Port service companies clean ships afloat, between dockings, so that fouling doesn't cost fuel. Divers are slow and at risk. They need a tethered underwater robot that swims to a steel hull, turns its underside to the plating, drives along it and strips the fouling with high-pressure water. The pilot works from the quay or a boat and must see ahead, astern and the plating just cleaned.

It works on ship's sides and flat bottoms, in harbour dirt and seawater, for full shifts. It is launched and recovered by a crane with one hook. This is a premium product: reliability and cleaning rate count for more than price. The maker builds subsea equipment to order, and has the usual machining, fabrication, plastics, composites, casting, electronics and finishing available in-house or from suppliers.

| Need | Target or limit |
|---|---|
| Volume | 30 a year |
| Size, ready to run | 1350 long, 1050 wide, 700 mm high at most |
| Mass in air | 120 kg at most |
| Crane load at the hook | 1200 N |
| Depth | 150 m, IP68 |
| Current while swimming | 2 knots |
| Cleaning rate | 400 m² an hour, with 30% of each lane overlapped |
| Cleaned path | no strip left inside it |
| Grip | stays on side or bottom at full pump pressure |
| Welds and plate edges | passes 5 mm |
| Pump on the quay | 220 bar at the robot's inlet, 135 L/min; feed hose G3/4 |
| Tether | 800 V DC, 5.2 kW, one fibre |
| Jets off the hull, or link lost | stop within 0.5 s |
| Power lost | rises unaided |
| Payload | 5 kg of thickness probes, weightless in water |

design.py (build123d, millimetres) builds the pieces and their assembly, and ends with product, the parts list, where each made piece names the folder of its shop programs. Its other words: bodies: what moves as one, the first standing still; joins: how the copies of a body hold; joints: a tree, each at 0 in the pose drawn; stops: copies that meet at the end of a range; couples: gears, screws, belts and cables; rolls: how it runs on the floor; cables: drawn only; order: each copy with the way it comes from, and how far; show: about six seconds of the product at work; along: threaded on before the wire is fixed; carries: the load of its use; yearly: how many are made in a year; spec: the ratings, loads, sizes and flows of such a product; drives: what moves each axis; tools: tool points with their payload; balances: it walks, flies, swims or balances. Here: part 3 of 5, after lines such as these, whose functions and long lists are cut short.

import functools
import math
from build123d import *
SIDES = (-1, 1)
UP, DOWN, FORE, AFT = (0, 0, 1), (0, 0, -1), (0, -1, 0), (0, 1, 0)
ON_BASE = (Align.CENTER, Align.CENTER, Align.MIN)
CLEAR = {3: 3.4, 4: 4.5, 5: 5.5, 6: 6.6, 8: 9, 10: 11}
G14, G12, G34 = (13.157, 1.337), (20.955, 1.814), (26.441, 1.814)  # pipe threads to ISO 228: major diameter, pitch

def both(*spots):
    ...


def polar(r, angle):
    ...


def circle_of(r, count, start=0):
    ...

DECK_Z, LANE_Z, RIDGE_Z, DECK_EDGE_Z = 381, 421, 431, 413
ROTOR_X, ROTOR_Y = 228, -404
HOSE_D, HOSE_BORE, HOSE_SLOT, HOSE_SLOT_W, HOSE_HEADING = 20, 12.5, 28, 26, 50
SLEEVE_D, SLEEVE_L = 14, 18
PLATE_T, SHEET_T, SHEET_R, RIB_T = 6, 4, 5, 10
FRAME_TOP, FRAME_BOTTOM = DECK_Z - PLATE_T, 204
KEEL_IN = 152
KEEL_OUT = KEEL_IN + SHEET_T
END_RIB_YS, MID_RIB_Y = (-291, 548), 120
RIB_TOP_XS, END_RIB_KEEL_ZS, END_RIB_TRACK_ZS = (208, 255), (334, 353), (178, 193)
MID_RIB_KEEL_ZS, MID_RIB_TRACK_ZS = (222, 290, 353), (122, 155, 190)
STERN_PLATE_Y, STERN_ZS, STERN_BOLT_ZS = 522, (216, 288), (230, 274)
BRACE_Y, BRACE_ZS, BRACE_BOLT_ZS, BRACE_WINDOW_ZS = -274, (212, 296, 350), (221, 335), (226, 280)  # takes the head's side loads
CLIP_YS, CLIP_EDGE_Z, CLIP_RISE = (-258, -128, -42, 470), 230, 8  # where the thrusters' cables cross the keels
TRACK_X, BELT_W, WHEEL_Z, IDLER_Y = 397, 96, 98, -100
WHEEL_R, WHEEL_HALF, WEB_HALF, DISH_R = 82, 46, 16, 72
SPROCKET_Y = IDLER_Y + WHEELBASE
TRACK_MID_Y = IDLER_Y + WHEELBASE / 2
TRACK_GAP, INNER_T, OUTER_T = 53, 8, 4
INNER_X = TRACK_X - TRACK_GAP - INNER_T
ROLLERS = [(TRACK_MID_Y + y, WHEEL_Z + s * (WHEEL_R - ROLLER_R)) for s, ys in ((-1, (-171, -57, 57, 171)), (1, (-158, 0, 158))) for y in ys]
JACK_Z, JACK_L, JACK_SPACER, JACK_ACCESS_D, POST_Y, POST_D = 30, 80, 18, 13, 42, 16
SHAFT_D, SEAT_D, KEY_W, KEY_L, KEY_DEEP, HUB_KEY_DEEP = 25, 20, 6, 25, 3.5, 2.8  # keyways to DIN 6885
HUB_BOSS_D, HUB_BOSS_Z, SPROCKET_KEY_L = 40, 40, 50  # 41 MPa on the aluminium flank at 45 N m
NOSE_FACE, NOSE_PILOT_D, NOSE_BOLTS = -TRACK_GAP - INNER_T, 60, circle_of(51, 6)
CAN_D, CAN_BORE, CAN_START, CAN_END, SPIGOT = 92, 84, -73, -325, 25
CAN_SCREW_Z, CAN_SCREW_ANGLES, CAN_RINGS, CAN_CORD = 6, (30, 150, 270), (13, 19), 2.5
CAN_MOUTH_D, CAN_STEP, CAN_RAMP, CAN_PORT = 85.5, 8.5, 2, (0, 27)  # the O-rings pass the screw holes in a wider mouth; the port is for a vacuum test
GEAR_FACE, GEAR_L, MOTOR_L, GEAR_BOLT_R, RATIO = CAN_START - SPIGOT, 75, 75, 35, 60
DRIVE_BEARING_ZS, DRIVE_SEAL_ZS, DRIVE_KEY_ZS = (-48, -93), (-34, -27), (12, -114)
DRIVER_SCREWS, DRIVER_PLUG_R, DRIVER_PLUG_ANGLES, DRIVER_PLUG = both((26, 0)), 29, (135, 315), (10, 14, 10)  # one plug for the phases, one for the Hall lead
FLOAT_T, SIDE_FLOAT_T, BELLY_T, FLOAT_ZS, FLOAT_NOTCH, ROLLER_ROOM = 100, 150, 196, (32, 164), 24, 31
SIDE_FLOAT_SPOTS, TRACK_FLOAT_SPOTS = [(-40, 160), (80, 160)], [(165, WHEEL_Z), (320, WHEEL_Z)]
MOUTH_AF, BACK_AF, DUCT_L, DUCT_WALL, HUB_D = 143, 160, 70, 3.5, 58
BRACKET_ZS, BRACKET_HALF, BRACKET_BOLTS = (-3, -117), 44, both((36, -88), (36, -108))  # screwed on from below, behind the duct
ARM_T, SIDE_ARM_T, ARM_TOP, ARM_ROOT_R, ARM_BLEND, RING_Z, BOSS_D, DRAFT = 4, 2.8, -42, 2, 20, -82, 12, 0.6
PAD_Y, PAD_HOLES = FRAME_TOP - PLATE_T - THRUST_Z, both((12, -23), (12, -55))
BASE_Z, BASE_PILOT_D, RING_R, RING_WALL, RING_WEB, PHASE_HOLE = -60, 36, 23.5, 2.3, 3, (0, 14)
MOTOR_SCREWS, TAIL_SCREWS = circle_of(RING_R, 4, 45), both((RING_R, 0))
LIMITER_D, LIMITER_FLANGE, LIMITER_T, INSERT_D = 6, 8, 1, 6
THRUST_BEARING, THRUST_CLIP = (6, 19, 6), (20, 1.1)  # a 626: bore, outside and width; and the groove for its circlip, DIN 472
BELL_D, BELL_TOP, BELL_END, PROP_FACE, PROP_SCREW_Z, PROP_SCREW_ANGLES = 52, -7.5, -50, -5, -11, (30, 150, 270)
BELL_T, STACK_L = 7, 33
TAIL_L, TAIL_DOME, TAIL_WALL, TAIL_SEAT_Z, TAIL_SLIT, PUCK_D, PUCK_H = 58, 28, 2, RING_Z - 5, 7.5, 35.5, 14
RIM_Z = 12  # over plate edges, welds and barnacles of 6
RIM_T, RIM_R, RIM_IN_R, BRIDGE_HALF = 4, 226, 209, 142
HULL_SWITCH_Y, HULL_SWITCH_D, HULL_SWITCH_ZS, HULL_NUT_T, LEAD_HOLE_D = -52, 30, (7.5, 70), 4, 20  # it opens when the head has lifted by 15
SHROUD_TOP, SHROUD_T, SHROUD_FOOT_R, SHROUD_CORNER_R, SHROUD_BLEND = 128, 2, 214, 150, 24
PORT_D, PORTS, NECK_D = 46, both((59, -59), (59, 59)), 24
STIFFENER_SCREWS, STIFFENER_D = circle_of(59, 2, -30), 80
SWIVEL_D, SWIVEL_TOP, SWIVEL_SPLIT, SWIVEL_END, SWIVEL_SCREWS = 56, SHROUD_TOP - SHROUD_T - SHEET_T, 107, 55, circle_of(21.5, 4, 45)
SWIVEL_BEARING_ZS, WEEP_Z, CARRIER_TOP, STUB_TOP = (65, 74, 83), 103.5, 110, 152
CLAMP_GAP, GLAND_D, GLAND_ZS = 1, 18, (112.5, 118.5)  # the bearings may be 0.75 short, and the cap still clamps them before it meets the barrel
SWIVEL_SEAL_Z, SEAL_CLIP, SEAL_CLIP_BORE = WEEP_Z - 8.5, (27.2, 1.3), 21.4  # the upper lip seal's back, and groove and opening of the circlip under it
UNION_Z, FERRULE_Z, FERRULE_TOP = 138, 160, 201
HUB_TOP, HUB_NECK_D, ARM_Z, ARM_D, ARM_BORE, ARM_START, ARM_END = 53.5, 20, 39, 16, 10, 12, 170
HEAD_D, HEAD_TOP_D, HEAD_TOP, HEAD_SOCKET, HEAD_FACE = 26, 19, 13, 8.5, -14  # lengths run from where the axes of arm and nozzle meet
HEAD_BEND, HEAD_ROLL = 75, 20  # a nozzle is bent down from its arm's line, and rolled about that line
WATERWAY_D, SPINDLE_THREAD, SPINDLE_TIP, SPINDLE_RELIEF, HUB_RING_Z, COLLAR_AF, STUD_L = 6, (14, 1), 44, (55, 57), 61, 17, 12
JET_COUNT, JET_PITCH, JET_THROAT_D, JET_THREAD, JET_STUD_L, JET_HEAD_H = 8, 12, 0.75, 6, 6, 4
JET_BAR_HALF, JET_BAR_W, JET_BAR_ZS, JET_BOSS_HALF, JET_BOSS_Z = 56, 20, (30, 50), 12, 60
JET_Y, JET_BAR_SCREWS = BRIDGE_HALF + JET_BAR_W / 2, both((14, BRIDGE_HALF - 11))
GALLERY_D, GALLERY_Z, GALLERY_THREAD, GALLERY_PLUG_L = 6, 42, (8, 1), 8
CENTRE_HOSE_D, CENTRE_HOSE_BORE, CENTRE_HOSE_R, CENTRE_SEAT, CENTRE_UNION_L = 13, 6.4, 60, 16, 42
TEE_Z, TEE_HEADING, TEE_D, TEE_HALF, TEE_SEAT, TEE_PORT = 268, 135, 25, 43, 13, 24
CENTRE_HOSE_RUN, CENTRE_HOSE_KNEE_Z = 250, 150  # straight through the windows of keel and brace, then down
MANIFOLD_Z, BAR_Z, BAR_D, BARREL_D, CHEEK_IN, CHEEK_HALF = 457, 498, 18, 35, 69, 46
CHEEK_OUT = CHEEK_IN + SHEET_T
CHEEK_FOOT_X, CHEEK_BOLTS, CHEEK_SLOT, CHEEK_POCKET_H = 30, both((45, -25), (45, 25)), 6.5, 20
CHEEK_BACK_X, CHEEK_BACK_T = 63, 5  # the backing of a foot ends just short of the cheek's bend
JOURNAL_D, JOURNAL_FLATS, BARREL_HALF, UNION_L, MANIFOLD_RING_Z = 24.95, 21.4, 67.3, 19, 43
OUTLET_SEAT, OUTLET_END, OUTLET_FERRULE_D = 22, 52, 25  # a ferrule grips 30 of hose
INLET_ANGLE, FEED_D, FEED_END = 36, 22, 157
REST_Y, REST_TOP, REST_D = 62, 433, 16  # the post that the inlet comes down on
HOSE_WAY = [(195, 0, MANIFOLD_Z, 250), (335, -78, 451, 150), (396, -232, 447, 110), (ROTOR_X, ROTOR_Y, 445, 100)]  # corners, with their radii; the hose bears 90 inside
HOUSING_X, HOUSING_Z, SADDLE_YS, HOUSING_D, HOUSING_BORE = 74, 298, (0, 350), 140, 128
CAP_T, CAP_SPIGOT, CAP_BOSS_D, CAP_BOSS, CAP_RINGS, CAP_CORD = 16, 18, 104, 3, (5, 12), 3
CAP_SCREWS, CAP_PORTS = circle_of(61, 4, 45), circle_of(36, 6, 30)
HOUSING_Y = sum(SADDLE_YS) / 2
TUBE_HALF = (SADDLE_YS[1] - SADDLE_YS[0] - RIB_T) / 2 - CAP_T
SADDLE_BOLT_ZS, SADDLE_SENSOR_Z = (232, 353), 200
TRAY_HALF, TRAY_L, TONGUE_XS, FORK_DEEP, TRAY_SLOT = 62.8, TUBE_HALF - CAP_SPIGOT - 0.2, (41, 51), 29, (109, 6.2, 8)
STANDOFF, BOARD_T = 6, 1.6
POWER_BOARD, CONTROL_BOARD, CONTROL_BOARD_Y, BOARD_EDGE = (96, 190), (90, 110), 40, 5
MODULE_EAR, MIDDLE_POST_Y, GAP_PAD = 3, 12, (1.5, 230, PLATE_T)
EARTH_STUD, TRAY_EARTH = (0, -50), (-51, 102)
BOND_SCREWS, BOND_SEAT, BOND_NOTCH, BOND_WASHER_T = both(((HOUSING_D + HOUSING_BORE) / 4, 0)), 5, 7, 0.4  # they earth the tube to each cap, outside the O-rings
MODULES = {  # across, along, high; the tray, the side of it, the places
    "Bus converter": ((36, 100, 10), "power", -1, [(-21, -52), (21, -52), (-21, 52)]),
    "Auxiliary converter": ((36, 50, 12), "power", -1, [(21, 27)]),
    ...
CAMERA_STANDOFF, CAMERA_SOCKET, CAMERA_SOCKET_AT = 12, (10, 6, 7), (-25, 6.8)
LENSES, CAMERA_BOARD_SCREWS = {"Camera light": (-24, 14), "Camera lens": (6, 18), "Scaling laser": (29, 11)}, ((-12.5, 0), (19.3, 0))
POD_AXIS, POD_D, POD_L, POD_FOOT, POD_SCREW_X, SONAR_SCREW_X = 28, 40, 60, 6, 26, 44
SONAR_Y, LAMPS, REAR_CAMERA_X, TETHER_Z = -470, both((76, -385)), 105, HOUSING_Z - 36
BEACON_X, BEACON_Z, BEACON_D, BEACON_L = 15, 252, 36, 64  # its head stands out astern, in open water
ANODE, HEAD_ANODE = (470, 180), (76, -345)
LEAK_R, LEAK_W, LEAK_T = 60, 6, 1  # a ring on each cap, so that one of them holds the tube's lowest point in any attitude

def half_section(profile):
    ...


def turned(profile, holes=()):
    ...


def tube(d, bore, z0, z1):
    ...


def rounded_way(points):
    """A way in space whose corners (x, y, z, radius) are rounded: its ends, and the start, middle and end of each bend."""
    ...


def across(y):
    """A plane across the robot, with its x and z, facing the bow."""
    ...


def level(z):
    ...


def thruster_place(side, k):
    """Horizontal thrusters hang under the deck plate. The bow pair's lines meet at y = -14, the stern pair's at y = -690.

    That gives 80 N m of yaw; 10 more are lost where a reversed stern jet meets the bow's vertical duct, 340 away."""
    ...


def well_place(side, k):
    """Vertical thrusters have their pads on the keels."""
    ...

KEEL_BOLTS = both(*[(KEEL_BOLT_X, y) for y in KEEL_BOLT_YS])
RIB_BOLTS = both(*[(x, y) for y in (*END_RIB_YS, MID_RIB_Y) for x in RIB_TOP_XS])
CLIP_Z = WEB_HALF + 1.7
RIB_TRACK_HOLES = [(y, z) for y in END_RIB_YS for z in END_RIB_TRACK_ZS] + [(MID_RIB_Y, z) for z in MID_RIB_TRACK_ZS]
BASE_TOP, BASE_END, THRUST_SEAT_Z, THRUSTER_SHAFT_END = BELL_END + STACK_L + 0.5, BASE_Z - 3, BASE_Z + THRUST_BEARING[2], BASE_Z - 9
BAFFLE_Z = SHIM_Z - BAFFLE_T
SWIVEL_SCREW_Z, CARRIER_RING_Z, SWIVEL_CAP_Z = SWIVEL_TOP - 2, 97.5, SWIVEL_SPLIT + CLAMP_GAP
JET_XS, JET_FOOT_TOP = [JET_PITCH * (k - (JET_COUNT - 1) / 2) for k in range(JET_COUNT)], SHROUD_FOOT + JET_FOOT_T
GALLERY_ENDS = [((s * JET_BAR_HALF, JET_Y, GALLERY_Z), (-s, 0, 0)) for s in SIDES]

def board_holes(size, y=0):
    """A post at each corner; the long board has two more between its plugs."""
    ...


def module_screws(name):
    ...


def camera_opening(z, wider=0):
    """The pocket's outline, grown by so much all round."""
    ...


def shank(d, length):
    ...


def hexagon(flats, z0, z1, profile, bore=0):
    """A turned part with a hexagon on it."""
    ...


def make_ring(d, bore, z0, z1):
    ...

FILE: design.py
def make_lip_seal(d, outside):
    """7 wide; the open side is at +z."""
    r, h = d / 2, (outside - d) / 2
    case = [(0.93, 0), (1, 0.1), (1, 0.9), (0.93, 1), (0.76, 1), (0.72, 0.95), (0.72, 0.28)]
    lip = [(0.3, 0.28), (0.25, 0.42), (0.3, 0.56), (0.36, 0.8), (0.3, 0.95), (0.23, 0.95), (0, 0.72), (0.205, 0.28), (0.22, 0)]
    return turned([(r + a * h, b * 7) for a, b in case] + [(r + a * 7, b * 7) for a, b in lip])


def make_pressure_seal():
    """Its lips are drawn as they lie when fitted"""
    return turned([(7, 2.75), (6.2, 5), (5.5, 5), (4.98, 4.4), (4.98, 3.6), (5.2, 2), (5.1, 0), (8.9, 0), (8.8, 2), (9.02, 3.6), (9.02, 4.4), (8.5, 5), (7.8, 5)])


BONDED_SEAL_ID = 13.74  # inside of the rubber lip
BONDED_SEAL_OD = 20.57  # outside
BONDED_SEAL_T = 2.03  # thickness of the steel ring
BONDED_SEAL_WEB = 16.2  # inside of the steel ring
BONDED_SEAL_LIP = 0.3  # the lip stands out by this on each side, free


def make_bonded_seal_ring():
    with BuildPart() as ring:
        with BuildSketch():
            Circle(BONDED_SEAL_OD / 2)
            Circle(BONDED_SEAL_WEB / 2, mode=Mode.SUBTRACT)
        extrude(amount=BONDED_SEAL_T)
    return ring.part


def make_bonded_seal_lip():
    r, w = BONDED_SEAL_ID / 2, BONDED_SEAL_WEB / 2 - 0.01
    with BuildPart() as lip:
        with BuildSketch(Plane.XZ):  # highest near the bore, sloping to the steel
            Polygon((r, 0.3 * BONDED_SEAL_T), (r + 0.25 * (w - r), -BONDED_SEAL_LIP), (r + 0.5 * (w - r), -BONDED_SEAL_LIP), (w, 0), (w, BONDED_SEAL_T), (r + 0.5 * (w - r), BONDED_SEAL_T + BONDED_SEAL_LIP), (r + 0.25 * (w - r), BONDED_SEAL_T + BONDED_SEAL_LIP), (r, 0.7 * BONDED_SEAL_T), align=None)
        revolve(axis=Axis.Z)
    return lip.part


def make_bore_circlip():
    r = THRUST_CLIP[0] / 2
    with BuildPart() as clip:
        with BuildSketch():
            Circle(r)
            with Locations((0, -0.4)):
                Circle(r - 1.8, mode=Mode.SUBTRACT)
            with Locations(both((4.5, -6.4))):
                Circle(2)
                Circle(1, mode=Mode.SUBTRACT)
            Rectangle(5.4, 2 * r, align=(Align.CENTER, Align.MAX), mode=Mode.SUBTRACT)
        extrude(amount=1)
    return clip.part


def make_seal_circlip():
    """Its lugs point outward, so it is an even shoulder for the seal and clears the spindle's collar."""
    r = SEAL_CLIP[0] / 2
    with BuildPart() as clip:
        with BuildSketch():
            Circle(r)
            Rectangle(12, 2 * r, align=(Align.CENTER, Align.MAX), mode=Mode.INTERSECT)
            with Locations((0, 0.4)):
                Circle(r - 0.4)
            Circle(SEAL_CLIP_BORE / 2, mode=Mode.SUBTRACT)
            Rectangle(6, 2 * r, align=(Align.CENTER, Align.MAX), mode=Mode.SUBTRACT)
            with Locations(both((4.5, -11.2))):
                Circle(0.75, mode=Mode.SUBTRACT)
        extrude(amount=1.2)
    return clip.part

def make_circlip():
    with BuildPart() as clip:
        with BuildSketch():
            with Locations((0, 0.5)):
                Circle(11.6)
            with Locations((0, -10.5)):
                Rectangle(11.6, 4.6)
            Circle(9.5, mode=Mode.SUBTRACT)
            Rectangle(3.6, 15, align=(Align.CENTER, Align.MAX), mode=Mode.SUBTRACT)
            with Locations(both((3.8, -10.9))):
                Circle(1, mode=Mode.SUBTRACT)
        extrude(amount=1.2)
    return clip.part


def make_key(length):
    with BuildPart() as key:
        with BuildSketch():
            SlotOverall(length, KEY_W)
        extrude(amount=KEY_W)
    return key.part


HEXAGON_STANDOFF_MALE_M = 3  # both threads, major diameter
HEXAGON_STANDOFF_MALE_PITCH = 0.5  # thread pitch
HEXAGON_STANDOFF_MALE_STUD = 6  # stud length
HEXAGON_STANDOFF_MALE_AF = 5.5  # width across flats
HEXAGON_STANDOFF_MALE_DEPTH = 4.5  # female thread depth


def make_hexagon_standoff_male_standoff(length):
    up, down = (Align.CENTER, Align.CENTER, Align.MIN), (Align.CENTER, Align.CENTER, Align.MAX)
    with BuildPart() as standoff:
        Cylinder(0.59 * HEXAGON_STANDOFF_MALE_AF, length, align=up)
        chamfer(standoff.edges().filter_by(GeomType.CIRCLE), 0.08 * HEXAGON_STANDOFF_MALE_AF)  # turned ends, which cut the hexagon's corners
        with BuildSketch():
            RegularPolygon(HEXAGON_STANDOFF_MALE_AF / 2, 6, major_radius=False, rotation=30)
        extrude(amount=length, mode=Mode.INTERSECT)
        with Locations((0, 0, length)):
            Cylinder(HEXAGON_STANDOFF_MALE_M / 2, HEXAGON_STANDOFF_MALE_DEPTH, align=down, mode=Mode.SUBTRACT)  # female thread, at its major diameter
        Cylinder(HEXAGON_STANDOFF_MALE_M / 2 - 0.65 * HEXAGON_STANDOFF_MALE_PITCH, 1.5 * HEXAGON_STANDOFF_MALE_PITCH, align=down)  # undercut
        with Locations((0, 0, -1.5 * HEXAGON_STANDOFF_MALE_PITCH)):
            Cylinder(HEXAGON_STANDOFF_MALE_M / 2, HEXAGON_STANDOFF_MALE_STUD - 1.5 * HEXAGON_STANDOFF_MALE_PITCH, align=down)  # stud
        chamfer(standoff.edges().group_by(Axis.Z)[0], 0.6 * HEXAGON_STANDOFF_MALE_PITCH)
    return standoff.part


def make_swivel_locknut():
    with BuildPart() as nut:
        revolve(half_section([(NECK_D / 2, 0), (19, 0), (19, 5, 1.5), (NECK_D / 2, 5)]), Axis.Z)
        with PolarLocations(19, 4, 45):
            Box(4, 4, 10, mode=Mode.SUBTRACT)
    return nut.part


# ---------------------------------------------------------------- bought units

PENETRATOR_L, CONNECTOR_L = 25, 40
CONNECTORS = {"Tether connector": 24, "Link connector": 22, "Bulkhead connector": 20, "Sensor connector": 17}  # their sleeves: no plug fits a port of another voltage


def make_penetrator():
    return hexagon(20, 0, 8, [*shank(16, 18), (8, 0), (8, PENETRATOR_L, 2), (0, PENETRATOR_L)], tube(8, 0, -18, PENETRATOR_L))


def make_connector(name):
    """Drawn with its plug and locking sleeve on; the leads inside the housing plug into its tail."""
    r, tail = CONNECTORS[name] / 2, -CAP_BOSS - CAP_T - CAP_SPIGOT - 3
    body = [(0, tail), (6.5, tail, 0.5), (6.5, -18), (8, -18, 1), (8, 10), (r, 10, 0.3), (r, 30, 2), (6, 30), (6, CONNECTOR_L, 1), (0, CONNECTOR_L)]
    return hexagon(20, 0, 8, body, tube(8, 0, tail, CONNECTOR_L))


def make_edge_clip():
    """Its cradle lies on z, and its jaws grip a sheet from +y."""
    with BuildPart() as clip:
        with BuildSketch():
            Circle(5.5)
            with Locations((0, -CLIP_RISE - 2.5)):
                Rectangle(11, 13)
            Circle(3.6, mode=Mode.SUBTRACT)
            Rectangle(5, 6, align=(Align.CENTER, Align.MIN), mode=Mode.SUBTRACT)
        extrude(amount=SHEET_T / 2 + 1.5, both=True)
        with Locations((0, -CLIP_RISE)):
            Box(12, 12, SHEET_T, align=(Align.CENTER, Align.MAX, Align.CENTER), mode=Mode.SUBTRACT)
    return clip.part


EARTH_TAG = (0.8, 9, 9)  # thickness, from the screw to the barrel, the barrel's height


def make_earth_tag():
    t, reach, high = EARTH_TAG
    with BuildPart() as tag:
        with BuildSketch():
            SlotCenterPoint((reach / 2, 0), (0, 0), 8)
            Circle(2.15, mode=Mode.SUBTRACT)
        extrude(amount=t)
        with BuildSketch(level(t)), Locations((reach, 0)):
            Circle(2.6)
            Circle(1.8, mode=Mode.SUBTRACT)
        extrude(amount=high - t)
    return tag.part


def make_gap_pad():
    with BuildPart() as pad:
        Box(*GAP_PAD, align=(Align.MIN, Align.CENTER, Align.CENTER))
    return pad.part


def make_grip_locknut():
    return hexagon(24, 0, 3, None, tube(20, 0, 0, 3))


def make_hull_switch():
    (face, top), shoulder, r = HULL_SWITCH_ZS, RIM_Z + RIM_T, HULL_SWITCH_D / 2
    return hexagon(24, top - 10, top, [(0, face), (r, face, 0.5), (r, shoulder), (r + 2.5, shoulder), (r + 2.5, top - 10, 1), (0, top - 10)])


def make_switch_locknut():
    return hexagon(36, 0, HULL_NUT_T, None, tube(HULL_SWITCH_D, 0, 0, HULL_NUT_T))


def make_plate_grommet():
    """Its lower lip is a cone that is pushed through the hole."""
    r = LEAD_HOLE_D / 2
    return turned([(r - 3, -3), (r - 1, -3), (r + 1, 0), (r, 0), (r, PLATE_T), (r + 3, PLATE_T), (r + 3, PLATE_T + 2, 1), (r - 3, PLATE_T + 2, 1)])


def make_port_plug():
    return hexagon(20, 0, 6, [*shank(16, 18), (8, 0), (0, 0)])


def make_can_plug():
    return hexagon(14, 0, 5, [*shank(10, 10), (5, 0), (0, 0)])


def make_depth_sensor():
    return hexagon(20, 0, 8, [*shank(16, 18), (8, 0), (8, 18, 1), (2, 18), (2, 15), (0, 15)])


def make_tether_grip():
    return hexagon(27, 0, 10, [*shank(20, 14), (10, 0), (12, 0), (12, 32, 3), (0, 32)], tube(8, 0, -14, 32))


def make_anode():
    with BuildPart() as anode:
        with BuildSketch():
            SlotOverall(110, 40)
            Circle(CLEAR[6] / 2, mode=Mode.SUBTRACT)
        extrude(amount=12)
    return anode.part


def make_leak_probe():
    return make_ring(2 * LEAK_R + LEAK_W, 2 * LEAK_R - LEAK_W, 0, LEAK_T)


def square_flange():
    with BuildSketch() as flange:
        Rectangle(60, 60)
        Circle(40, mode=Mode.INTERSECT)
    return flange.sketch


MOTOR_FACE = GEAR_FACE - GEAR_L
GEAR_BOLTS, MOTOR_BOLTS = circle_of(GEAR_BOLT_R, 4), circle_of(GEAR_BOLT_R, 4, 45)


def make_gearbox_case():
    """Its pilot holds the inner bearing's outer ring."""
    with BuildPart() as case:
        revolve(half_section([(18, MOTOR_FACE), (29.5, MOTOR_FACE), (29.5, GEAR_FACE - 8), (40, GEAR_FACE - 8), (40, GEAR_FACE), (23.48, GEAR_FACE), (23.48, DRIVE_BEARING_ZS[1]), (20, DRIVE_BEARING_ZS[1]), (20, GEAR_FACE),
                              (15, GEAR_FACE), (15, GEAR_FACE - 3), (18, GEAR_FACE - 3)]), Axis.Z)
        with BuildSketch(level(MOTOR_FACE)):
            add(square_flange())
            Circle(18, mode=Mode.SUBTRACT)
            with Locations(MOTOR_BOLTS):
                Circle(2.5, mode=Mode.SUBTRACT)
        extrude(amount=10)
        with Locations([(*p, GEAR_FACE) for p in GEAR_BOLTS]):
            Hole(CLEAR[5] / 2, 8)
    return case.part


def make_gearbox_output():
    with BuildPart() as output:
        revolve(half_section([(0, -140), (17.96, -140), (17.96, GEAR_FACE - 3.1), (14.96, GEAR_FACE - 3.1), (14.96, GEAR_FACE - 0.5), (SEAT_D / 2, GEAR_FACE - 0.5), (SEAT_D / 2, -131), (0, -131)]), Axis.Z)
        with Locations((0, 0, -131)):
            Box(SEAT_D / 2 + HUB_KEY_DEEP, KEY_W, 40, align=(Align.MIN, Align.CENTER, Align.MIN), mode=Mode.SUBTRACT)
    return output.part


def motor_shaft_section(z):
    with BuildSketch(level(z)) as shaft:
        Circle(7)
        with Locations((7, 0)):
            Rectangle(2, 14, mode=Mode.SUBTRACT)
    return shaft.sketch


def make_gearbox_input():
    with BuildPart() as sun:
        revolve(half_section(tube(35.92, 0, MOTOR_FACE + 2.1, -140.1)), Axis.Z)
        extrude(motor_shaft_section(MOTOR_FACE), 28, mode=Mode.SUBTRACT)
    return sun.part


def make_track_motor_stator():
    with BuildPart() as case:
        with BuildSketch(level(MOTOR_FACE)):
            add(square_flange())
            with Locations(MOTOR_BOLTS):
                Circle(CLEAR[5] / 2, mode=Mode.SUBTRACT)
        extrude(amount=-8)
        revolve(half_section([(0, MOTOR_FACE - MOTOR_L), (29, MOTOR_FACE - MOTOR_L, 2), (29, MOTOR_FACE), (17.98, MOTOR_FACE), (17.98, MOTOR_FACE + 2), (0, MOTOR_FACE + 2)]), Axis.Z)
        revolve(half_section([(0, MOTOR_FACE - 62), (15.3, MOTOR_FACE - 62), (15.3, MOTOR_FACE - 12), (7.03, MOTOR_FACE - 12), (7.03, MOTOR_FACE + 2), (0, MOTOR_FACE + 2)]), Axis.Z, mode=Mode.SUBTRACT)
    return case.part


def make_track_motor_rotor():
    with BuildPart() as rotor:
        revolve(half_section([(0, MOTOR_FACE - 61.9), (15, MOTOR_FACE - 61.9), (15, MOTOR_FACE - 12.1), (7, MOTOR_FACE - 12.1), (7, MOTOR_FACE + 2), (0, MOTOR_FACE + 2)]), Axis.Z)
        extrude(motor_shaft_section(MOTOR_FACE + 2), 25)
    return rotor.part


def make_track_driver():
    """Drawn with the motor's two keyed plugs in their sockets."""
    with BuildPart() as driver:
        revolve(half_section([(8, 0), (35, 0), (35, 4), (22, 4), (22, 14), (8, 14)]), Axis.Z)
        with Locations((0, 0, 4)), PolarLocations(DRIVER_PLUG_R, 2, DRIVER_PLUG_ANGLES[0]):
            Box(*DRIVER_PLUG, align=ON_BASE)
        with Locations(DRIVER_SCREWS):
            Hole(CLEAR[3] / 2)
        with Locations(CAN_PORT):
            Hole(3)
    return driver.part


def make_thruster_stator():
    """Twelve wound teeth, potted."""
    with BuildPart() as stator:
        with BuildSketch(level(BELL_END)):
            Circle(22)
            Circle(8, mode=Mode.SUBTRACT)
            with PolarLocations(22, 12):
                Rectangle(4, 2, mode=Mode.SUBTRACT)
        extrude(amount=STACK_L)
    return stator.part


def make_magnet_rotor():
    with BuildPart() as bell:
        revolve(half_section([(4, BELL_TOP), (4, BELL_TOP - BELL_T), (22.5, BELL_TOP - BELL_T), (22.5, BELL_END), (BELL_D / 2, BELL_END), (BELL_D / 2, BELL_TOP, 0.5)]), Axis.Z)
        for angle in PROP_SCREW_ANGLES:
            with Locations(Plane((*polar(BELL_D / 2, angle + 60), PROP_SCREW_Z), z_dir=(*polar(1, angle + 60), 0))):
                Hole(1.5, 9)
    return bell.part


def make_thruster_driver():
    """It is wired to the stator and potted onto the base on the bench, and passes the duct's ring with them."""
    with BuildPart() as driver:
        revolve(half_section(tube(PUCK_D, 0, RING_Z - PUCK_H, RING_Z)), Axis.Z)
        with Locations([(x, y, RING_Z) for x, y in both((14, 0))]):
            Cylinder(3.4, BASE_END - RING_Z, align=ON_BASE)
    return driver.part


def make_module(name):
    (wide, along, high), *_ = MODULES[name]
    with BuildPart() as module:
        Box(wide, along - 16, high, align=ON_BASE)
        Box(wide, along, MODULE_EAR, align=ON_BASE)
        with Locations([(0, s * (along / 2 - 4)) for s in SIDES]):
            Hole(CLEAR[3] / 2)
    return module.part


def foot(half):
    with BuildSketch() as plate:
        SlotCenterToCenter(2 * half, 16)
        with Locations(both((half, 0))):
            Circle(CLEAR[5] / 2, mode=Mode.SUBTRACT)
    return plate.sketch


def make_pod():
    """A lamp, camera or altimeter on its foot; it looks toward -y."""
    with BuildPart() as pod:
        extrude(foot(POD_SCREW_X), POD_FOOT)
        Box(18, 16, POD_AXIS, align=ON_BASE)
        with BuildSketch(across(POD_L / 2)):
            with Locations((0, POD_AXIS)):
                Circle(POD_D / 2)
        extrude(amount=POD_L)
        with BuildSketch(across(-POD_L / 2)):
            with Locations((0, POD_AXIS)):
                Circle(POD_D / 2 - 4)
        extrude(amount=-2, mode=Mode.SUBTRACT)
    return pod.part


def make_transducer(d, high, half):
    with BuildPart() as head:
        extrude(foot(half), POD_FOOT)
        Cylinder(d / 2, high, align=ON_BASE)
        fillet(head.edges().sort_by(Axis.Z)[-1], d / 6)
    return head.part


def make_camera_board():
    """Drawn with the lead's keyed plug in its socket."""
    with BuildPart() as board:
        with BuildSketch():
            add(camera_opening(0, -0.5))
            with Locations(CAMERA_BOARD_SCREWS):
                Circle(CLEAR[3] / 2, mode=Mode.SUBTRACT)
        extrude(amount=BOARD_T)
        with Locations((*CAMERA_SOCKET_AT, -CAMERA_SOCKET[2])):
            Box(*CAMERA_SOCKET, align=ON_BASE)
    return board.part


def make_lens(name):
    r = LENSES[name][1] / 2
    return turned([(0, 0), (r, 0), (r, 14, 0.6), (0.65 * r, 14), (0.45 * r, 12), (0, 13)])


def make_outlet_union():
    """The swivel nut, with two flats of 32; it stays clear of the cheek."""
    with BuildPart() as nut:
        revolve(half_section([(G12[0] / 2, 0.5), (BARREL_D / 2, 0.5, 0.5), (BARREL_D / 2, UNION_L, 1), (8.05, UNION_L), (8.05, 14), (G12[0] / 2, 14)]), Axis.Z)
        Box(32, 32 + BARREL_D, UNION_L, align=ON_BASE, mode=Mode.INTERSECT)
    return nut.part


def make_outlet_ferrule():
    r = OUTLET_FERRULE_D / 2
    return turned([(HOSE_BORE / 2, 11), (10, 11), (10, 14), (8, 14), (8, UNION_L + 0.2), (r, UNION_L + 0.2, 1), (r, OUTLET_END, 1.5), (HOSE_D / 2, OUTLET_END), (HOSE_D / 2, OUTLET_SEAT), (HOSE_BORE / 2, OUTLET_SEAT)])


def union(thread, start, seat, nut, socket, end, ferrule, hose, bore):
    """A swivel nut and its ferrule."""
    with BuildPart() as fitting:
        add(hexagon(32, start, nut, tube(ferrule, 0, start, end)))
        revolve(half_section([(0, start), (18.2, start, 1.5), (18.2, nut, 1.5), (ferrule / 2, nut), (ferrule / 2, end, 0.8), (0, end)]), Axis.Z, mode=Mode.INTERSECT)
        revolve(half_section([(0, start), (thread / 2, start), (thread / 2, seat), (bore / 2, seat), (bore / 2, socket), (hose / 2, socket), (hose / 2, end), (0, end)]), Axis.Z, mode=Mode.SUBTRACT)
    return fitting.part


HOSE_SEAT_Z, FEED_SEAT = FERRULE_Z + 10, 48


def make_swivel_union():
    return union(G12[0], UNION_Z, STUB_TOP, FERRULE_Z, HOSE_SEAT_Z, FERRULE_TOP, 29, HOSE_D, HOSE_BORE)


def make_feed_union():
    return union(G34[0], 26, 39, 46, FEED_SEAT, 76, 27, FEED_D, 14)


def make_centre_union():
    bore = [(0, -STUD_L), (2.5, -STUD_L), (2.5, CENTRE_SEAT), (CENTRE_HOSE_D / 2, CENTRE_SEAT), (CENTRE_HOSE_D / 2, CENTRE_UNION_L), (0, CENTRE_UNION_L)]
    return hexagon(19, 0, 12, [*shank(G14[0], STUD_L), (G14[0] / 2, 0), (9, 0), (9, CENTRE_UNION_L, 0.8), (0, CENTRE_UNION_L)], bore)


def make_hose_tee():
    """The run lies along z, the port at +x. It passes the deck's slot on its hose."""
    half = [(HOSE_BORE / 2, TEE_SEAT), (HOSE_D / 2, TEE_SEAT), (HOSE_D / 2, TEE_HALF, 1), (TEE_D / 2, TEE_HALF, 1)]
    with BuildPart() as tee:
        revolve(half_section(half + [(r, -z, *more) for r, z, *more in half[::-1]]), Axis.Z)
        with BuildSketch(Plane.YZ.offset(TEE_PORT)):
            Circle(10.5)
        extrude(amount=HOSE_BORE / 2 + 1 - TEE_PORT)
        with Locations(Plane.YZ.offset(TEE_PORT)):
            CounterBoreHole(4, G14[0] / 2, STUD_L + 2.1, TEE_PORT)
    return tee.part


def make_centre_nozzle():
    way = [(0, -JET_STUD_L), (1.25, -JET_STUD_L), (1.25, JET_HEAD_H - 1.5), (JET_THROAT_D / 2, JET_HEAD_H - 1.5), (JET_THROAT_D / 2, JET_HEAD_H - 0.75), (1.25, JET_HEAD_H), (0, JET_HEAD_H)]
    return hexagon(8, 0, JET_HEAD_H, [*shank(JET_THREAD, JET_STUD_L), (JET_THREAD / 2, 0), (0, 0)], way)


def make_gallery_plug():
    with BuildPart() as plug:
        revolve(half_section([*shank(GALLERY_THREAD[0], GALLERY_PLUG_L), (GALLERY_THREAD[0] / 2, 0), (6, 0), (6, 4, 0.5), (0, 4)]), Axis.Z)
        with BuildSketch(level(4)):
            RegularPolygon(2, 6, major_radius=False)
        extrude(amount=-3.5, mode=Mode.SUBTRACT)
    return plug.part


def swept_hose(points, d, bore):
    start, bends, end = rounded_way(points)
    with BuildPart() as hose:
        with BuildLine():
            for a, b in zip([start] + [bend[2] for bend in bends], [bend[0] for bend in bends] + [end]):
                Line(a, b)
            for bend in bends:
                ThreePointArc(*bend)
        with BuildSketch(Plane(start, z_dir=bends[0][0] - start)):
            Circle(d / 2)
            Circle(bore / 2, mode=Mode.SUBTRACT)
        sweep()
    return hose.part


def branch_hose(end_z):
    return swept_hose([(CHEEK_OUT + OUTLET_SEAT, 0, MANIFOLD_Z), *HOSE_WAY, (ROTOR_X, ROTOR_Y, end_z)], HOSE_D, HOSE_BORE)


def make_right_hose():
    return branch_hose(TEE_Z + TEE_SEAT)


def make_left_hose():
    return mirror(branch_hose(HOSE_SEAT_Z), Plane.YZ)


def make_centre_hose():
    start, corner = [(ROTOR_X + x, ROTOR_Y + y, TEE_Z) for x, y in (polar(TEE_PORT + CENTRE_SEAT, TEE_HEADING), polar(CENTRE_HOSE_RUN, TEE_HEADING))]
    knee, end = [(0, ROTOR_Y + JET_Y, z) for z in (CENTRE_HOSE_KNEE_Z, JET_BOSS_Z + CENTRE_SEAT)]
    return swept_hose([start, (*corner, CENTRE_HOSE_R), (*knee, CENTRE_HOSE_R), end], CENTRE_HOSE_D, CENTRE_HOSE_BORE)


# ---------------------------------------------------------------- where each copy goes, what moves it, and when it is fitted

places, order, bodies, joins, joints, couples, drives = {}, [], {"frame": []}, [], [], [], []
hands = {}  # of each thruster's propeller
HOME = Location()
HAND = {-1: "left", 1: "right"}


def at(name, *spots):
    """Places copies of a piece, and gives their names."""
    known = places.setdefault(name, [])
    known += spots
    return [f"{name}-{k + 1}" for k in range(len(known) - len(spots), len(known))]


def copies(name, piece):
    return [place * piece for place in places[name]]


def on(point, way):
    return Plane(point, z_dir=way).location


def way_of(place, local=UP):
    return [round(v, 6) + 0.0 for v in (place * Pos(local)).position - place.position]


def point_of(place, local=(0, 0, 0)):
    return [round(v, 3) for v in (place * Pos(local)).position]


def fit(steps, names, way=None, travel=40, **how):
    """Fits copies from the given way, or each along its own z."""
    lots = {}
    for name in names:
        piece, _, k = name.rpartition("-")
        lots.setdefault(tuple(way or way_of(places[piece][int(k) - 1])), []).append(name)
    steps += [{"put": lot, "from": list(w), "travel": travel, **how} for w, lot in lots.items()]
    return names


def fit_round(steps, names, *path):
    """Fits copies that come in by several straight moves."""
    steps.append({"put": names, "path": [list(move) for move in path]})


def group(steps, name, own, way, travel):
    steps += [{"group": name, "steps": own}, {"put": ["@" + name], "from": list(way), "travel": travel}]


def stretch_on(steps, names):
    """Rubber rings are stretched over their seats, and a belt goes on slack; none is cut open"""
    steps += [{"put": [name], "in_place": "opened"} for name in names]
    return names


def hinge(name, moving, place, **more):
    bodies[name] = moving
    joints.append({"name": name, "type": "hinge", "on": "frame", "moves": name, "at": point_of(place), "axis": more.pop("axis", way_of(place)), **more})


def join(how, names, to):
    joins.extend([name, to[0], how] for name in names)
    return names


FLIP = Rot(180, 0, 0)


def fit_foam(name, place, sleeve, spots, *path):
    foam = at(name, place)
    steps, title = [{"put": foam}], foam[0].lower()
    join("glue", fit(steps, at(sleeve, *spots)), foam)
    order.append({"group": title, "steps": steps})
    fit_round(order, ["@" + title], *path)


def build_frame():
    order.append({"put": at("Deck plate", HOME)})
    fit(order, at("Left keel", HOME) + at("Right keel", HOME), DOWN, 200)
    fit(order, at("Sunk screw M6x20", *[Pos(*p, DECK_Z) for p in KEEL_BOLTS]))
    fit(order, at("Lock nut M6", *[Pos(*p, FRAME_TOP - SHEET_T) * FLIP for p in KEEL_BOLTS]), travel=20)
    for name, ys, zs in (("End outrigger", END_RIB_YS, END_RIB_KEEL_ZS), ("Mid outrigger", [MID_RIB_Y], MID_RIB_KEEL_ZS)):
        fit(order, at(name, *[Pos(0, y, 0) * Rot(0, 0, 90 - 90 * s) for s in SIDES for y in ys]), DOWN, 280)
        fit(order, at("Cap screw M5x16", *[on((s * KEEL_IN, y, z), (-s, 0, 0)) for s in SIDES for y in ys for z in zs]))
    fit(order, at("Sunk screw M5x16", *[Pos(*p, DECK_Z) for p in RIB_BOLTS]))
    for s, keel in zip(SIDES, ("Left keel-1", "Right keel-1")):
        clips = at("Edge clip", *[Plane((s * (KEEL_IN + SHEET_T / 2), y, CLIP_EDGE_Z + CLIP_RISE), x_dir=AFT, z_dir=(1, 0, 0)).location for y in CLIP_YS])
        fit_round(order, join("clamp", clips, [keel]), (0, 0, 12), (-s * 40, 0, 0))
    fit(order, at("Bow brace", Pos(0, BRACE_Y, 0)), DOWN, 170)
    fit(order, at("Cap screw M5x16", *[on((s * KEEL_OUT, BRACE_Y, z), (s, 0, 0)) for s in SIDES for z in BRACE_BOLT_ZS]), travel=30)
    fit(order, at("Keyed cheek", Rot(0, 0, 180)) + at("Plain cheek", HOME))
    fit(order, at("Cheek backing", HOME, Rot(0, 0, 180)))
    fit(order, at("Cap screw M8x25", *[Pos(*p, DECK_Z + SHEET_T + CHEEK_BACK_T) for p in CHEEK_BOLTS]))
    fit(order, at("Lock nut M8", *[Pos(*p, FRAME_TOP) * FLIP for p in CHEEK_BOLTS]), travel=20)
    fit(order, at("Inlet rest", Pos(0, REST_Y, DECK_Z)))
    fit(order, at("Cap screw M6x20", Pos(0, REST_Y, FRAME_TOP) * FLIP))


HOUSINGS = {"power": -HOUSING_X, "control": HOUSING_X}
PORT_FITTINGS = {"power": "Bulkhead connector", ("power", 1, 270): "Tether connector", ("power", 1, 30): "Link connector", ("control", 1, 150): "Link connector",
                 "control": "Sensor connector", ("control", 1, 270): "Depth sensor", ("control", 1, 330): "Port plug"}
PORT_ANGLES = range(30, 360, 60)
BOARD_Z = PLATE_T / 2 + STANDOFF


def port(which, end, angle, out):
    """A point on the axis of a cap's port, so far outward of the tube's end."""
    x, z = polar(CAP_PORTS[0][1] * 2, angle)
    return HOUSINGS[which] + x, HOUSING_Y + end * (TUBE_HALF + out), HOUSING_Z + z


def fit_pod(steps, name, place, screw="Cap screw M5x16", half=POD_SCREW_X):
    fit(steps, at(name, place))
    fit(steps, at(screw, *[place * Pos(s * half, 0, POD_FOOT) for s in SIDES]))


def fit_earth_tag(steps, place):
    fit(steps, at("Earth tag", place))
    fit(steps, at("Button screw M4x10", place * Pos(0, 0, EARTH_TAG[0])))


def build_housing(which, board, size, board_y):
    """The leads have service loops, and plug into the rear cap's connectors before that cap goes in."""
    centre, steps, loaded, bonds = Pos(HOUSINGS[which], HOUSING_Y, HOUSING_Z), [], [], []
    loaded.append({"put": at(f"{which.title()} tray", centre)})
    for name, (_, tray_name, side, spots) in MODULES.items():
        if tray_name == which:
            turn = HOME if side > 0 else FLIP
            fit(loaded, at(name, *[centre * Pos(*p, side * PLATE_T / 2) * turn for p in spots]))
            fit(loaded, at("Cap screw M3x8", *[centre * Pos(*p, side * (PLATE_T / 2 + MODULE_EAR)) * turn for p in module_screws(name)]))
    for turn in (0, 180):
        join("glue", fit(loaded, at("Gap pad", centre * Rot(0, 0, turn) * Pos(TRAY_HALF, 0)), way_of(Rot(0, 0, turn), (1, 0, 0)), 10), loaded[0]["put"])
    if which == "power":
        fit_earth_tag(loaded, centre * Pos(*TRAY_EARTH, PLATE_T / 2))
    spots = board_holes(size, board_y)
    fit(loaded, at("Standoff", *[centre * Pos(*p, PLATE_T / 2) for p in spots]))
    fit(loaded, at(board, centre * Pos(0, board_y, BOARD_Z)))
    fit(loaded, at("Cap screw M3x5", *[centre * Pos(*p, BOARD_Z + BOARD_T) for p in spots]))
    for end in SIDES:
        cap = centre * Plane((0, end * TUBE_HALF, 0), x_dir=(1, 0, 0), z_dir=(0, end, 0)).location
        own = [{"put": at("Housing cap", cap)}]
        bonds += [cap * Pos(*p, BOND_SEAT) for p in BOND_SCREWS]
        stretch_on(own, at("Housing O-ring", *[cap * Pos(0, 0, -z) for z in CAP_RINGS]))
        for angle in PORT_ANGLES:
            own_place = Plane(port(which, end, angle, CAP_T + CAP_BOSS), x_dir=(1, 0, 0), z_dir=(0, end, 0)).location
            fit(own, at(PORT_FITTINGS.get((which, end, angle), PORT_FITTINGS[which]), own_place), travel=50)
        fit(own, at("Port plug", cap * Pos(0, 0, CAP_T + CAP_BOSS)), travel=50)
        join("glue", fit(own, at("Leak probe", cap * Pos(0, 0, -CAP_SPIGOT) * FLIP)), own[0]["put"])
        if end < 0:
            steps += own
            group(steps, f"{which} tray", loaded, AFT, 40)
            fit(steps, at("Housing tube", centre * Rot(-90, 0, 0)), AFT, 330)
        else:
            if which == "power":
                fit_earth_tag(own, cap * Pos(*EARTH_STUD, -CAP_SPIGOT) * FLIP)
            group(steps, f"{which} rear cap", own, AFT, 40)
    fit(steps, at("Toothed washer", *bonds), travel=20)
    fit(steps, at("Cap screw M3x12", *[spot * Pos(0, 0, BOND_WASHER_T) for spot in bonds]))
    return steps


def build_electronics():
    steps = []
    for end, y in zip(SIDES, SADDLE_YS):
        saddle = at("Housing saddle", Pos(0, y, 0))
        if end < 0:
            steps.append({"put": saddle})
            group(steps, "power housing", build_housing("power", "Power board", POWER_BOARD, 0), AFT, 60)
            group(steps, "control housing", build_housing("control", "Control board", CONTROL_BOARD, CONTROL_BOARD_Y), AFT, 60)
        else:
            fit(steps, saddle, AFT, 60)
        face = y + end * RIB_T / 2
        fit(steps, at("Cap screw M5x20", *[on((h + x, face, HOUSING_Z + z), (0, end, 0)) for h in HOUSINGS.values() for x, z in CAP_SCREWS]))
        fit_pod(steps, "Altimeter" if end > 0 else "Subsea camera", Plane((0, face, SADDLE_SENSOR_Z), x_dir=(-end, 0, 0), z_dir=(0, end, 0)).location)
    group(order, "electronics", steps, DOWN, 220)
    fit(order, at("Cap screw M5x16", *[on((s * KEEL_OUT, y, z), (s, 0, 0)) for s in SIDES for y in SADDLE_YS for z in SADDLE_BOLT_ZS]), travel=30)


def build_thruster(name, place, hand, outboard=None):
    """A horizontal one comes from outboard, on its bracket."""
    ahead, astern = way_of(place), way_of(place, DOWN)
    base = at("Thruster base", place)
    motor = [{"put": base}]
    join("press", fit(motor, at("Thruster bush", place * Pos(0, 0, BASE_TOP))), base)
    seat = place * Pos(0, 0, BASE_Z)
    held = fit(motor, at("Bearing 626 inner ring", seat) + at("Bearing 626 outer ring", seat), astern, 20)[:1]
    fit(motor, at("Bore circlip", seat * FLIP), travel=15)
    join("glue", fit(motor, at("Lead grommet", place * Pos(*PHASE_HOLE)), astern, 20), base)
    stator = join("glue", fit(motor, at("Thruster stator", place)), base)
    bell = at("Magnet rotor", place)
    rotor = [{"put": bell}]
    shaft = join("press", fit(rotor, at("Thruster shaft", place), travel=70), bell)
    propeller = fit(rotor, at(f"{HAND[hand].title()} propeller", place), travel=50)
    screws = fit(rotor, at("Sunk screw M3x10", *[place * on((*polar(HUB_D / 2 - 0.3, a + 60), PROP_SCREW_Z), (*polar(1, a + 60), 0)) for a in PROP_SCREW_ANGLES]), travel=20)
    group(motor, f"{name} rotor", rotor, ahead, 60)
    held += fit(motor, at("Washer M5", seat * FLIP), travel=15)
    held += fit(motor, at("Lock nut M5", seat * FLIP * Pos(0, 0, 1)), travel=15)
    join("glue", fit(motor, at("Thruster driver", place), astern), base)
    duct = at("Duct", place)
    steps = [{"put": duct}]
    join("press", fit(steps, at("Insert M5", *[place * on((x, PAD_Y, z), AFT) for x, z in PAD_HOLES]), travel=15), duct)  # knurled and set hot
    limiters = [place * Pos(*p, RING_Z) * FLIP for p in MOTOR_SCREWS]
    join("press", fit(steps, at("Compression limiter", *limiters), travel=30), duct)  # the motor's screws clamp these to its base, and they take its torque as dowels
    group(steps, f"{name} motor", motor, ahead, 110)
    fit(steps, at("Cap screw M4x30", *[spot * Pos(0, 0, LIMITER_T) for spot in limiters]))
    fit(steps, at("Tail cone", place), astern)
    fit(steps, at("Tapping screw", *[place * Pos(*p, TAIL_SEAT_Z) * FLIP for p in TAIL_SCREWS]), travel=70)
    if outboard:
        fit(steps, at("Thruster bracket", place), UP)
        fit(steps, at("Sunk screw M5x12", *[place * on((x, PAD_Y + PLATE_T, z), AFT) for x, z in PAD_HOLES]))
        screws_at = [on((x, PAD_Y, z), FORE) for x, z in BRACKET_BOLTS]
    else:
        screws_at = [on((x, PAD_Y + SHEET_T, z), AFT) for x, z in PAD_HOLES]
    group(order, name, steps, outboard or DOWN, 220)
    fit(order, at("Cap screw M5x12", *[place * spot for spot in screws_at]), travel=25)
    hinge(name, bell + shaft + propeller + screws + held, place)
    hands[name] = hand
    drives.append({"joint": name, "by": stator + bell, "rated": 2.6, "peak": 3.2, "speed": 20400})

def build_thrusters():
    for s in SIDES:
        for k, end in enumerate(("bow", "stern")):
            hand = s * (1 - 2 * k)
            build_thruster(f"{HAND[s]} {end} vertical thruster", well_place(s, k), hand)
            build_thruster(f"{HAND[s]} {end} horizontal thruster", thruster_place(s, k), hand, (s, 0, 0))


def build_stern():
    steps = [{"put": at("Stern plate", Pos(0, STERN_PLATE_Y, 0))}]
    fit(steps, at("Tether grip", on((-HOUSING_X, STERN_PLATE_Y + RIB_T / 2, TETHER_Z), AFT)))
    fit(steps, at("Grip locknut", on((-HOUSING_X, STERN_PLATE_Y - RIB_T / 2, TETHER_Z), FORE)))
    fit_pod(steps, "Subsea camera", Pos(REAR_CAMERA_X, STERN_PLATE_Y, STERN_ZS[1]) * Rot(0, 0, 180))
    beacon = Plane((BEACON_X, STERN_PLATE_Y - RIB_T / 2 - POD_FOOT, BEACON_Z), x_dir=(1, 0, 0), z_dir=AFT).location
    fit(steps, at("Acoustic beacon", beacon), FORE, 80)
    fit(steps, at("Cap screw M5x16", *[beacon * Pos(s * POD_SCREW_X, 0) * FLIP for s in SIDES]))
    group(order, "stern", steps, AFT, 100)
    fit(order, at("Cap screw M5x16", *[on((s * KEEL_OUT, STERN_PLATE_Y, z), (s, 0, 0)) for s in SIDES for z in STERN_BOLT_ZS]), travel=30)


def wheel_place(side, y, z=WHEEL_Z):
    return Plane((side * TRACK_X, y, z), x_dir=AFT, z_dir=(side, 0, 0)).location


def fit_bearing(steps, size, place, shaft, way):
    inner, outer = at(f"Bearing {size} inner ring", place), at(f"Bearing {size} outer ring", place)
    fit(steps, inner + outer, way, 80)
    return join("press", inner, shaft)


def fit_can_screws(steps, place, z):
    fit(steps, at("Button screw M4x10", *[place * on((*polar(CAN_D / 2, a), z), (*polar(1, a), 0)) for a in CAN_SCREW_ANGLES]), travel=20)


def key_place(place, z):
    return place * Plane((SEAT_D / 2 - KEY_DEEP, 0, z), x_dir=UP, z_dir=(1, 0, 0)).location


def build_drive(name, place):
    """The sealed drive; gives its steps, and its shaft with what turns with it."""
    outboard, inboard = way_of(place), way_of(place, DOWN)
    shaft = at("Drive shaft", place)
    spindle = [{"put": shaft}]
    rings = [ring for z, way in zip(DRIVE_BEARING_ZS, (outboard, inboard)) for ring in fit_bearing(spindle, 6005, place * Pos(0, 0, z), shaft, way)]
    nose = at("Drive nose", place)
    steps = [{"put": nose}]
    group(steps, f"{name} shaft", spindle, inboard, 130)
    for z in DRIVE_SEAL_ZS:
        join("press", fit(steps, at("Drive lip seal", place * Pos(0, 0, z)), travel=60), nose)
    keys = fit(steps, at("Key", key_place(place, DRIVE_KEY_ZS[1])), travel=15)
    case, output, sun = at("Gearbox case", place), at("Gearbox output", place), at("Gearbox input", place)
    fit(steps, case + output + sun, inboard, 50)
    fit(steps, at("Cap screw M5x16", *[place * Pos(*p, GEAR_FACE - 8) * FLIP for p in GEAR_BOLTS]), travel=90)
    stator, rotor = at("Track motor stator", place), at("Track motor rotor", place)
    fit(steps, stator + rotor, inboard)
    join("press", rotor, sun)  # the gearbox's own clamp hub grips the motor's shaft
    fit(steps, at("Cap screw M5x16", *[place * Pos(*p, MOTOR_FACE - 8) * FLIP for p in MOTOR_BOLTS]), travel=90)
    stretch_on(steps, at("Can O-ring", *[place * Pos(0, 0, CAN_START - z) for z in CAN_RINGS]))
    fit(steps, at("Drive can", place), inboard, 200)
    fit_can_screws(steps, place, CAN_START - CAN_SCREW_Z)
    end = place * Pos(0, 0, CAN_END)
    cap = [{"put": at("Drive cap", end)}]
    stretch_on(cap, at("Can O-ring", *[end * Pos(0, 0, z) for z in CAN_RINGS]))
    fit(cap, at("Track driver", end * Pos(0, 0, SPIGOT)))
    fit(cap, at("Cap screw M3x10", *[end * Pos(*p, SPIGOT + 4) for p in DRIVER_SCREWS]))
    fit(cap, at("Penetrator", end * Pos(0, 0, -6) * FLIP) + at("Can plug", end * Pos(*CAN_PORT, -6) * FLIP))
    group(steps, f"{name} cap", cap, inboard, 60)
    fit_can_screws(steps, place, CAN_END + CAN_SCREW_Z)
    hinge(f"{name} rotor", sun + rotor, place * Pos(0, 0, MOTOR_FACE), axis=[1, 0, 0])
    couples.append({"follows": f"{name} rotor", "drive": name, "ratio": RATIO, "between": sun + output, "unit": True})
    drives.append({"joint": name, "by": stator + rotor, "rated": 45, "peak": 90, "speed": 300})
    return steps, shaft + rings + keys + output


def build_idler(name, place):
    wheel = at("Idler", place)
    steps = [{"put": wheel}]
    bushes = join("press", fit(steps, at("Idler bush", place * Pos(0, 0, WEB_HALF), place * FLIP * Pos(0, 0, WEB_HALF))), wheel)
    fit(steps, at("Idler axle", place), travel=110)
    fit(steps, at("Circlip", place * Pos(0, 0, CLIP_Z), place * FLIP * Pos(0, 0, CLIP_Z)), travel=50)
    for s in SIDES:
        jack = place * Pos(0, 0, s * JACK_Z) * Rot(0, -90, 0)
        screw = [{"put": at("Jack screw", jack * Pos(0, 0, JACK_L - POST_Y + POST_D / 2))}]
        fit(screw, at("Thin nut M6", jack * Pos(0, 0, 10 + JACK_SPACER)), AFT, JACK_L)
        fit(screw, at("Jack spacer", jack * Pos(0, 0, 10)), AFT, JACK_L)  # brings the lock nut out ahead of the plates
        group(steps, f"{name} jack {s}", screw, FORE, 130)
    hinge(name, wheel + bushes, place, axis=[1, 0, 0])
    return steps, wheel


def build_track(s):
    name, outboard, inboard = f"{HAND[s]} track", (s, 0, 0), (-s, 0, 0)
    drive, idler = wheel_place(s, SPROCKET_Y), wheel_place(s, IDLER_Y)
    inner_face, outer_face = s * INNER_X, s * (TRACK_X + TRACK_GAP + OUTER_T)
    plate = Pos(min(inner_face, s * (INNER_X + INNER_T)), 0, 0)
    steps = [{"put": at("Inner track plate", plate)}]
    own, turning = build_drive(name, drive)
    group(steps, f"{name} drive", own, inboard, 100)
    fit(steps, at("Button screw M6x20", *[drive * Pos(*p, -TRACK_GAP) for p in NOSE_BOLTS]))
    turning += fit(steps, at("Sprocket key", key_place(drive, DRIVE_KEY_ZS[0])), travel=15)
    sprocket = fit(steps, at("Sprocket", drive), travel=100)
    turning += sprocket + fit(steps, at("Sprocket washer", drive * Pos(0, 0, HUB_BOSS_Z))) + fit(steps, at("Cap screw M8x20", drive * Pos(0, 0, HUB_BOSS_Z + 2)))
    fit(steps, at("Anode", Plane((inner_face, *ANODE), x_dir=AFT, z_dir=inboard).location))
    fit(steps, at("Cap screw M6x20", on((inner_face - s * 12, *ANODE), inboard)))
    group(order, f"{name} plate", steps, DOWN, 220)
    fit(order, at("Button screw M5x20", *[on((s * (INNER_X + INNER_T), y, z), outboard) for y, z in RIB_TRACK_HOLES]))
    post = wheel_place(s, IDLER_Y + POST_Y)
    fit(order, at("Tension post", post * FLIP * Pos(0, 0, TRACK_GAP)), outboard)
    own, wheel = build_idler(f"{HAND[s]} idler", idler)
    group(order, f"{name} idler", own, outboard, 120)
    fit(order, at("Roller axle", *[wheel_place(s, *p) for p in ROLLERS]))
    spacers = ROLLERS + [(IDLER_Y + POST_Y, WHEEL_Z)]
    screws = at("Button screw M6x20", *[on((inner_face, y, z), inboard) for y, z in spacers]) + at("Button screw M8x16", on((inner_face, IDLER_Y, WHEEL_Z), inboard))
    fit_round(order, screws, (-s * 42, 0, 0), (0, 0, -170))
    rollers = fit(order, at("Roller", *[wheel_place(s, *p) for p in ROLLERS]), travel=120)
    flat = Plane.YZ.location
    fit_foam("Track float", Pos(min(s * (INNER_X + INNER_T), s * (INNER_X + INNER_T + FLOAT_T)), 0, 0) * flat, "Foam sleeve",
             [on((s * (INNER_X + INNER_T), *p), inboard) for p in TRACK_FLOAT_SPOTS], (s * 120, 0, 0))
    fit_foam("Belly float", Pos(min(inner_face, inner_face - s * BELLY_T), 0, 0) * flat, "Float sleeve", [on((inner_face, *p), outboard) for p in TRACK_FLOAT_SPOTS], (-s * 10, 0, 0), (0, 0, -180))
    fit_round(order, at("Cap screw M6x40", *[on((inner_face - s * SLEEVE_L, *p), inboard) for p in TRACK_FLOAT_SPOTS]), (-s * (BELLY_T + 30), 0, 0), (0, 0, -110))
    cord, belt = (at(piece, wheel_place(s, TRACK_MID_Y)) for piece in ("Belt cord", "Track belt"))
    stretch_on(order, cord + join("overmould", belt, cord))
    cover = [{"put": at("Outer track plate", Pos(min(outer_face, outer_face - s * OUTER_T), 0, 0))}]
    fit(cover, at("Tension post", post * Pos(0, 0, TRACK_GAP)), inboard)
    fit(cover, at("Button screw M6x16", on((outer_face, *spacers[-1]), outboard)))
    group(order, f"{name} outer plate", cover, outboard, 60)
    fit(order, at("Button screw M6x16", *[on((outer_face, y, z), outboard) for y, z in ROLLERS]) + at("Button screw M8x12", on((outer_face, IDLER_Y, WHEEL_Z), outboard)))
    hinge(name, turning, drive, axis=[1, 0, 0])
    couples.append({"follows": f"{HAND[s]} idler", "drive": name, "between": wheel + sprocket, "belt": belt[0]})
    for k, (roller, p) in enumerate(zip(rollers, ROLLERS), 1):
        hinge(f"{HAND[s]} roller {k}", [roller], wheel_place(s, *p), axis=[1, 0, 0])
        couples.append({"follows": f"{HAND[s]} roller {k}", "drive": name, "between": [roller, *sprocket], "belt": belt[0]})


def build_jet_rotor(steps, s):
    name, place = f"{HAND[s]} jet rotor", Pos(s * ROTOR_X, ROTOR_Y, 0)
    spindle = at("Spindle", place)
    core = [{"put": spindle}]
    turning = spindle + join("press", fit(core, at("Feed tube", place)), spindle)
    for z in SWIVEL_BEARING_ZS[::-1]:
        turning += fit_bearing(core, 7002, place * Pos(0, 0, z), spindle, DOWN)
    turning += stretch_on(core, at("Hub O-ring", place * Pos(0, 0, HUB_RING_Z)))
    barrel = at("Swivel barrel", place)
    swivel = [{"put": barrel}]
    group(swivel, f"{name} spindle", core, UP, 80)
    join("press", fit(swivel, at("Hub lip seal", place * Pos(0, 0, SWIVEL_END + 7.3) * FLIP)), barrel)
    hub = at("Rotor hub", place)
    bar, ends = [{"put": hub}], [place * Rot(0, 0, turn) * Pos(0, 0, ARM_Z) for turn in (0, 180)]
    arms = join("weld", fit(bar, at("Rotor arm", *[end * Rot(0, 90, 0) * Pos(0, 0, ARM_START) for end in ends])), hub)  # TIG
    heads = [end * Pos(ARM_END + HEAD_SOCKET, 0, 0) * Rot(s * HEAD_ROLL, 0, 0) * Rot(0, HEAD_BEND - 90, 0) for end in ends]
    for arm, end, head in zip(arms, ends, heads):
        turning += join("weld", fit(bar, at("Nozzle head", head), way_of(end, (1, 0, 0))), [arm])  # TIG, in a jig that sets the roll; the port's thread is chased afterwards, and the bar balanced
    for head in heads:
        seat = head * Pos(0, 0, HEAD_FACE - BONDED_SEAL_T)
        turning += fit(bar, at("Bonded seal ring", seat) + at("Bonded seal lip", seat), way_of(head, DOWN))
        turning += fit(bar, at("Nozzle", seat), way_of(head, DOWN))
    group(swivel, f"{name} bar", bar, DOWN, 70)
    carrier = at("Seal carrier", place)
    own = [{"put": carrier}]
    join("press", fit(own, at("Swivel lip seal", place * Pos(0, 0, SWIVEL_SEAL_Z)), DOWN), carrier)
    fit(own, at("Seal circlip", place * Pos(0, 0, SWIVEL_SEAL_Z) * FLIP), travel=15)
    stretch_on(own, at("Carrier O-ring", place * Pos(0, 0, CARRIER_RING_Z)))
    group(swivel, f"{name} seal carrier", own, UP, 40)
    fit(swivel, at("Pressure seal", place * Pos(0, 0, GLAND_ZS[0])))
    fit(swivel, at("Swivel cap", place))
    fit(swivel, at("Cap screw M5x20", *[place * Pos(*p, SWIVEL_SCREW_Z) for p in SWIVEL_SCREWS]))
    fit(steps, at("Shroud stiffener", place), DOWN, 140)
    fit(steps, at("Button screw M4x20", *[place * Pos(*p, SHROUD_TOP) for p in STIFFENER_SCREWS]), travel=30)
    fit(steps, at("Baffle shim", place), DOWN, 140)
    fit(steps, at("Baffle", place), DOWN, 140)
    fit(steps, at("Lock nut M4", *[place * Pos(*p, BAFFLE_Z) * FLIP for p in STIFFENER_SCREWS]), travel=130)
    group(steps, f"{name} swivel", swivel, DOWN, 160)
    fit(steps, at("Swivel locknut", place * Pos(0, 0, SHROUD_TOP)))
    hinge(name, turning + hub + arms, place * Pos(0, 0, SWIVEL_BEARING_ZS[1]), holds_by="load")


def build_jet_bar(steps, middle):
    own = [{"put": at("Jet bar", middle)}]
    fit(own, at("Centre nozzle", *[middle * Pos(x, JET_Y, JET_BAR_ZS[0]) * FLIP for x in JET_XS]), travel=30)
    fit(own, at("Gallery plug", *[middle * on(*end) * FLIP for end in GALLERY_ENDS]), travel=20)
    group(steps, "jet bar", own, UP, 200)
    fit(steps, at("Cap screw M5x12", *[middle * Pos(*p, JET_FOOT_TOP) for p in JET_BAR_SCREWS]))
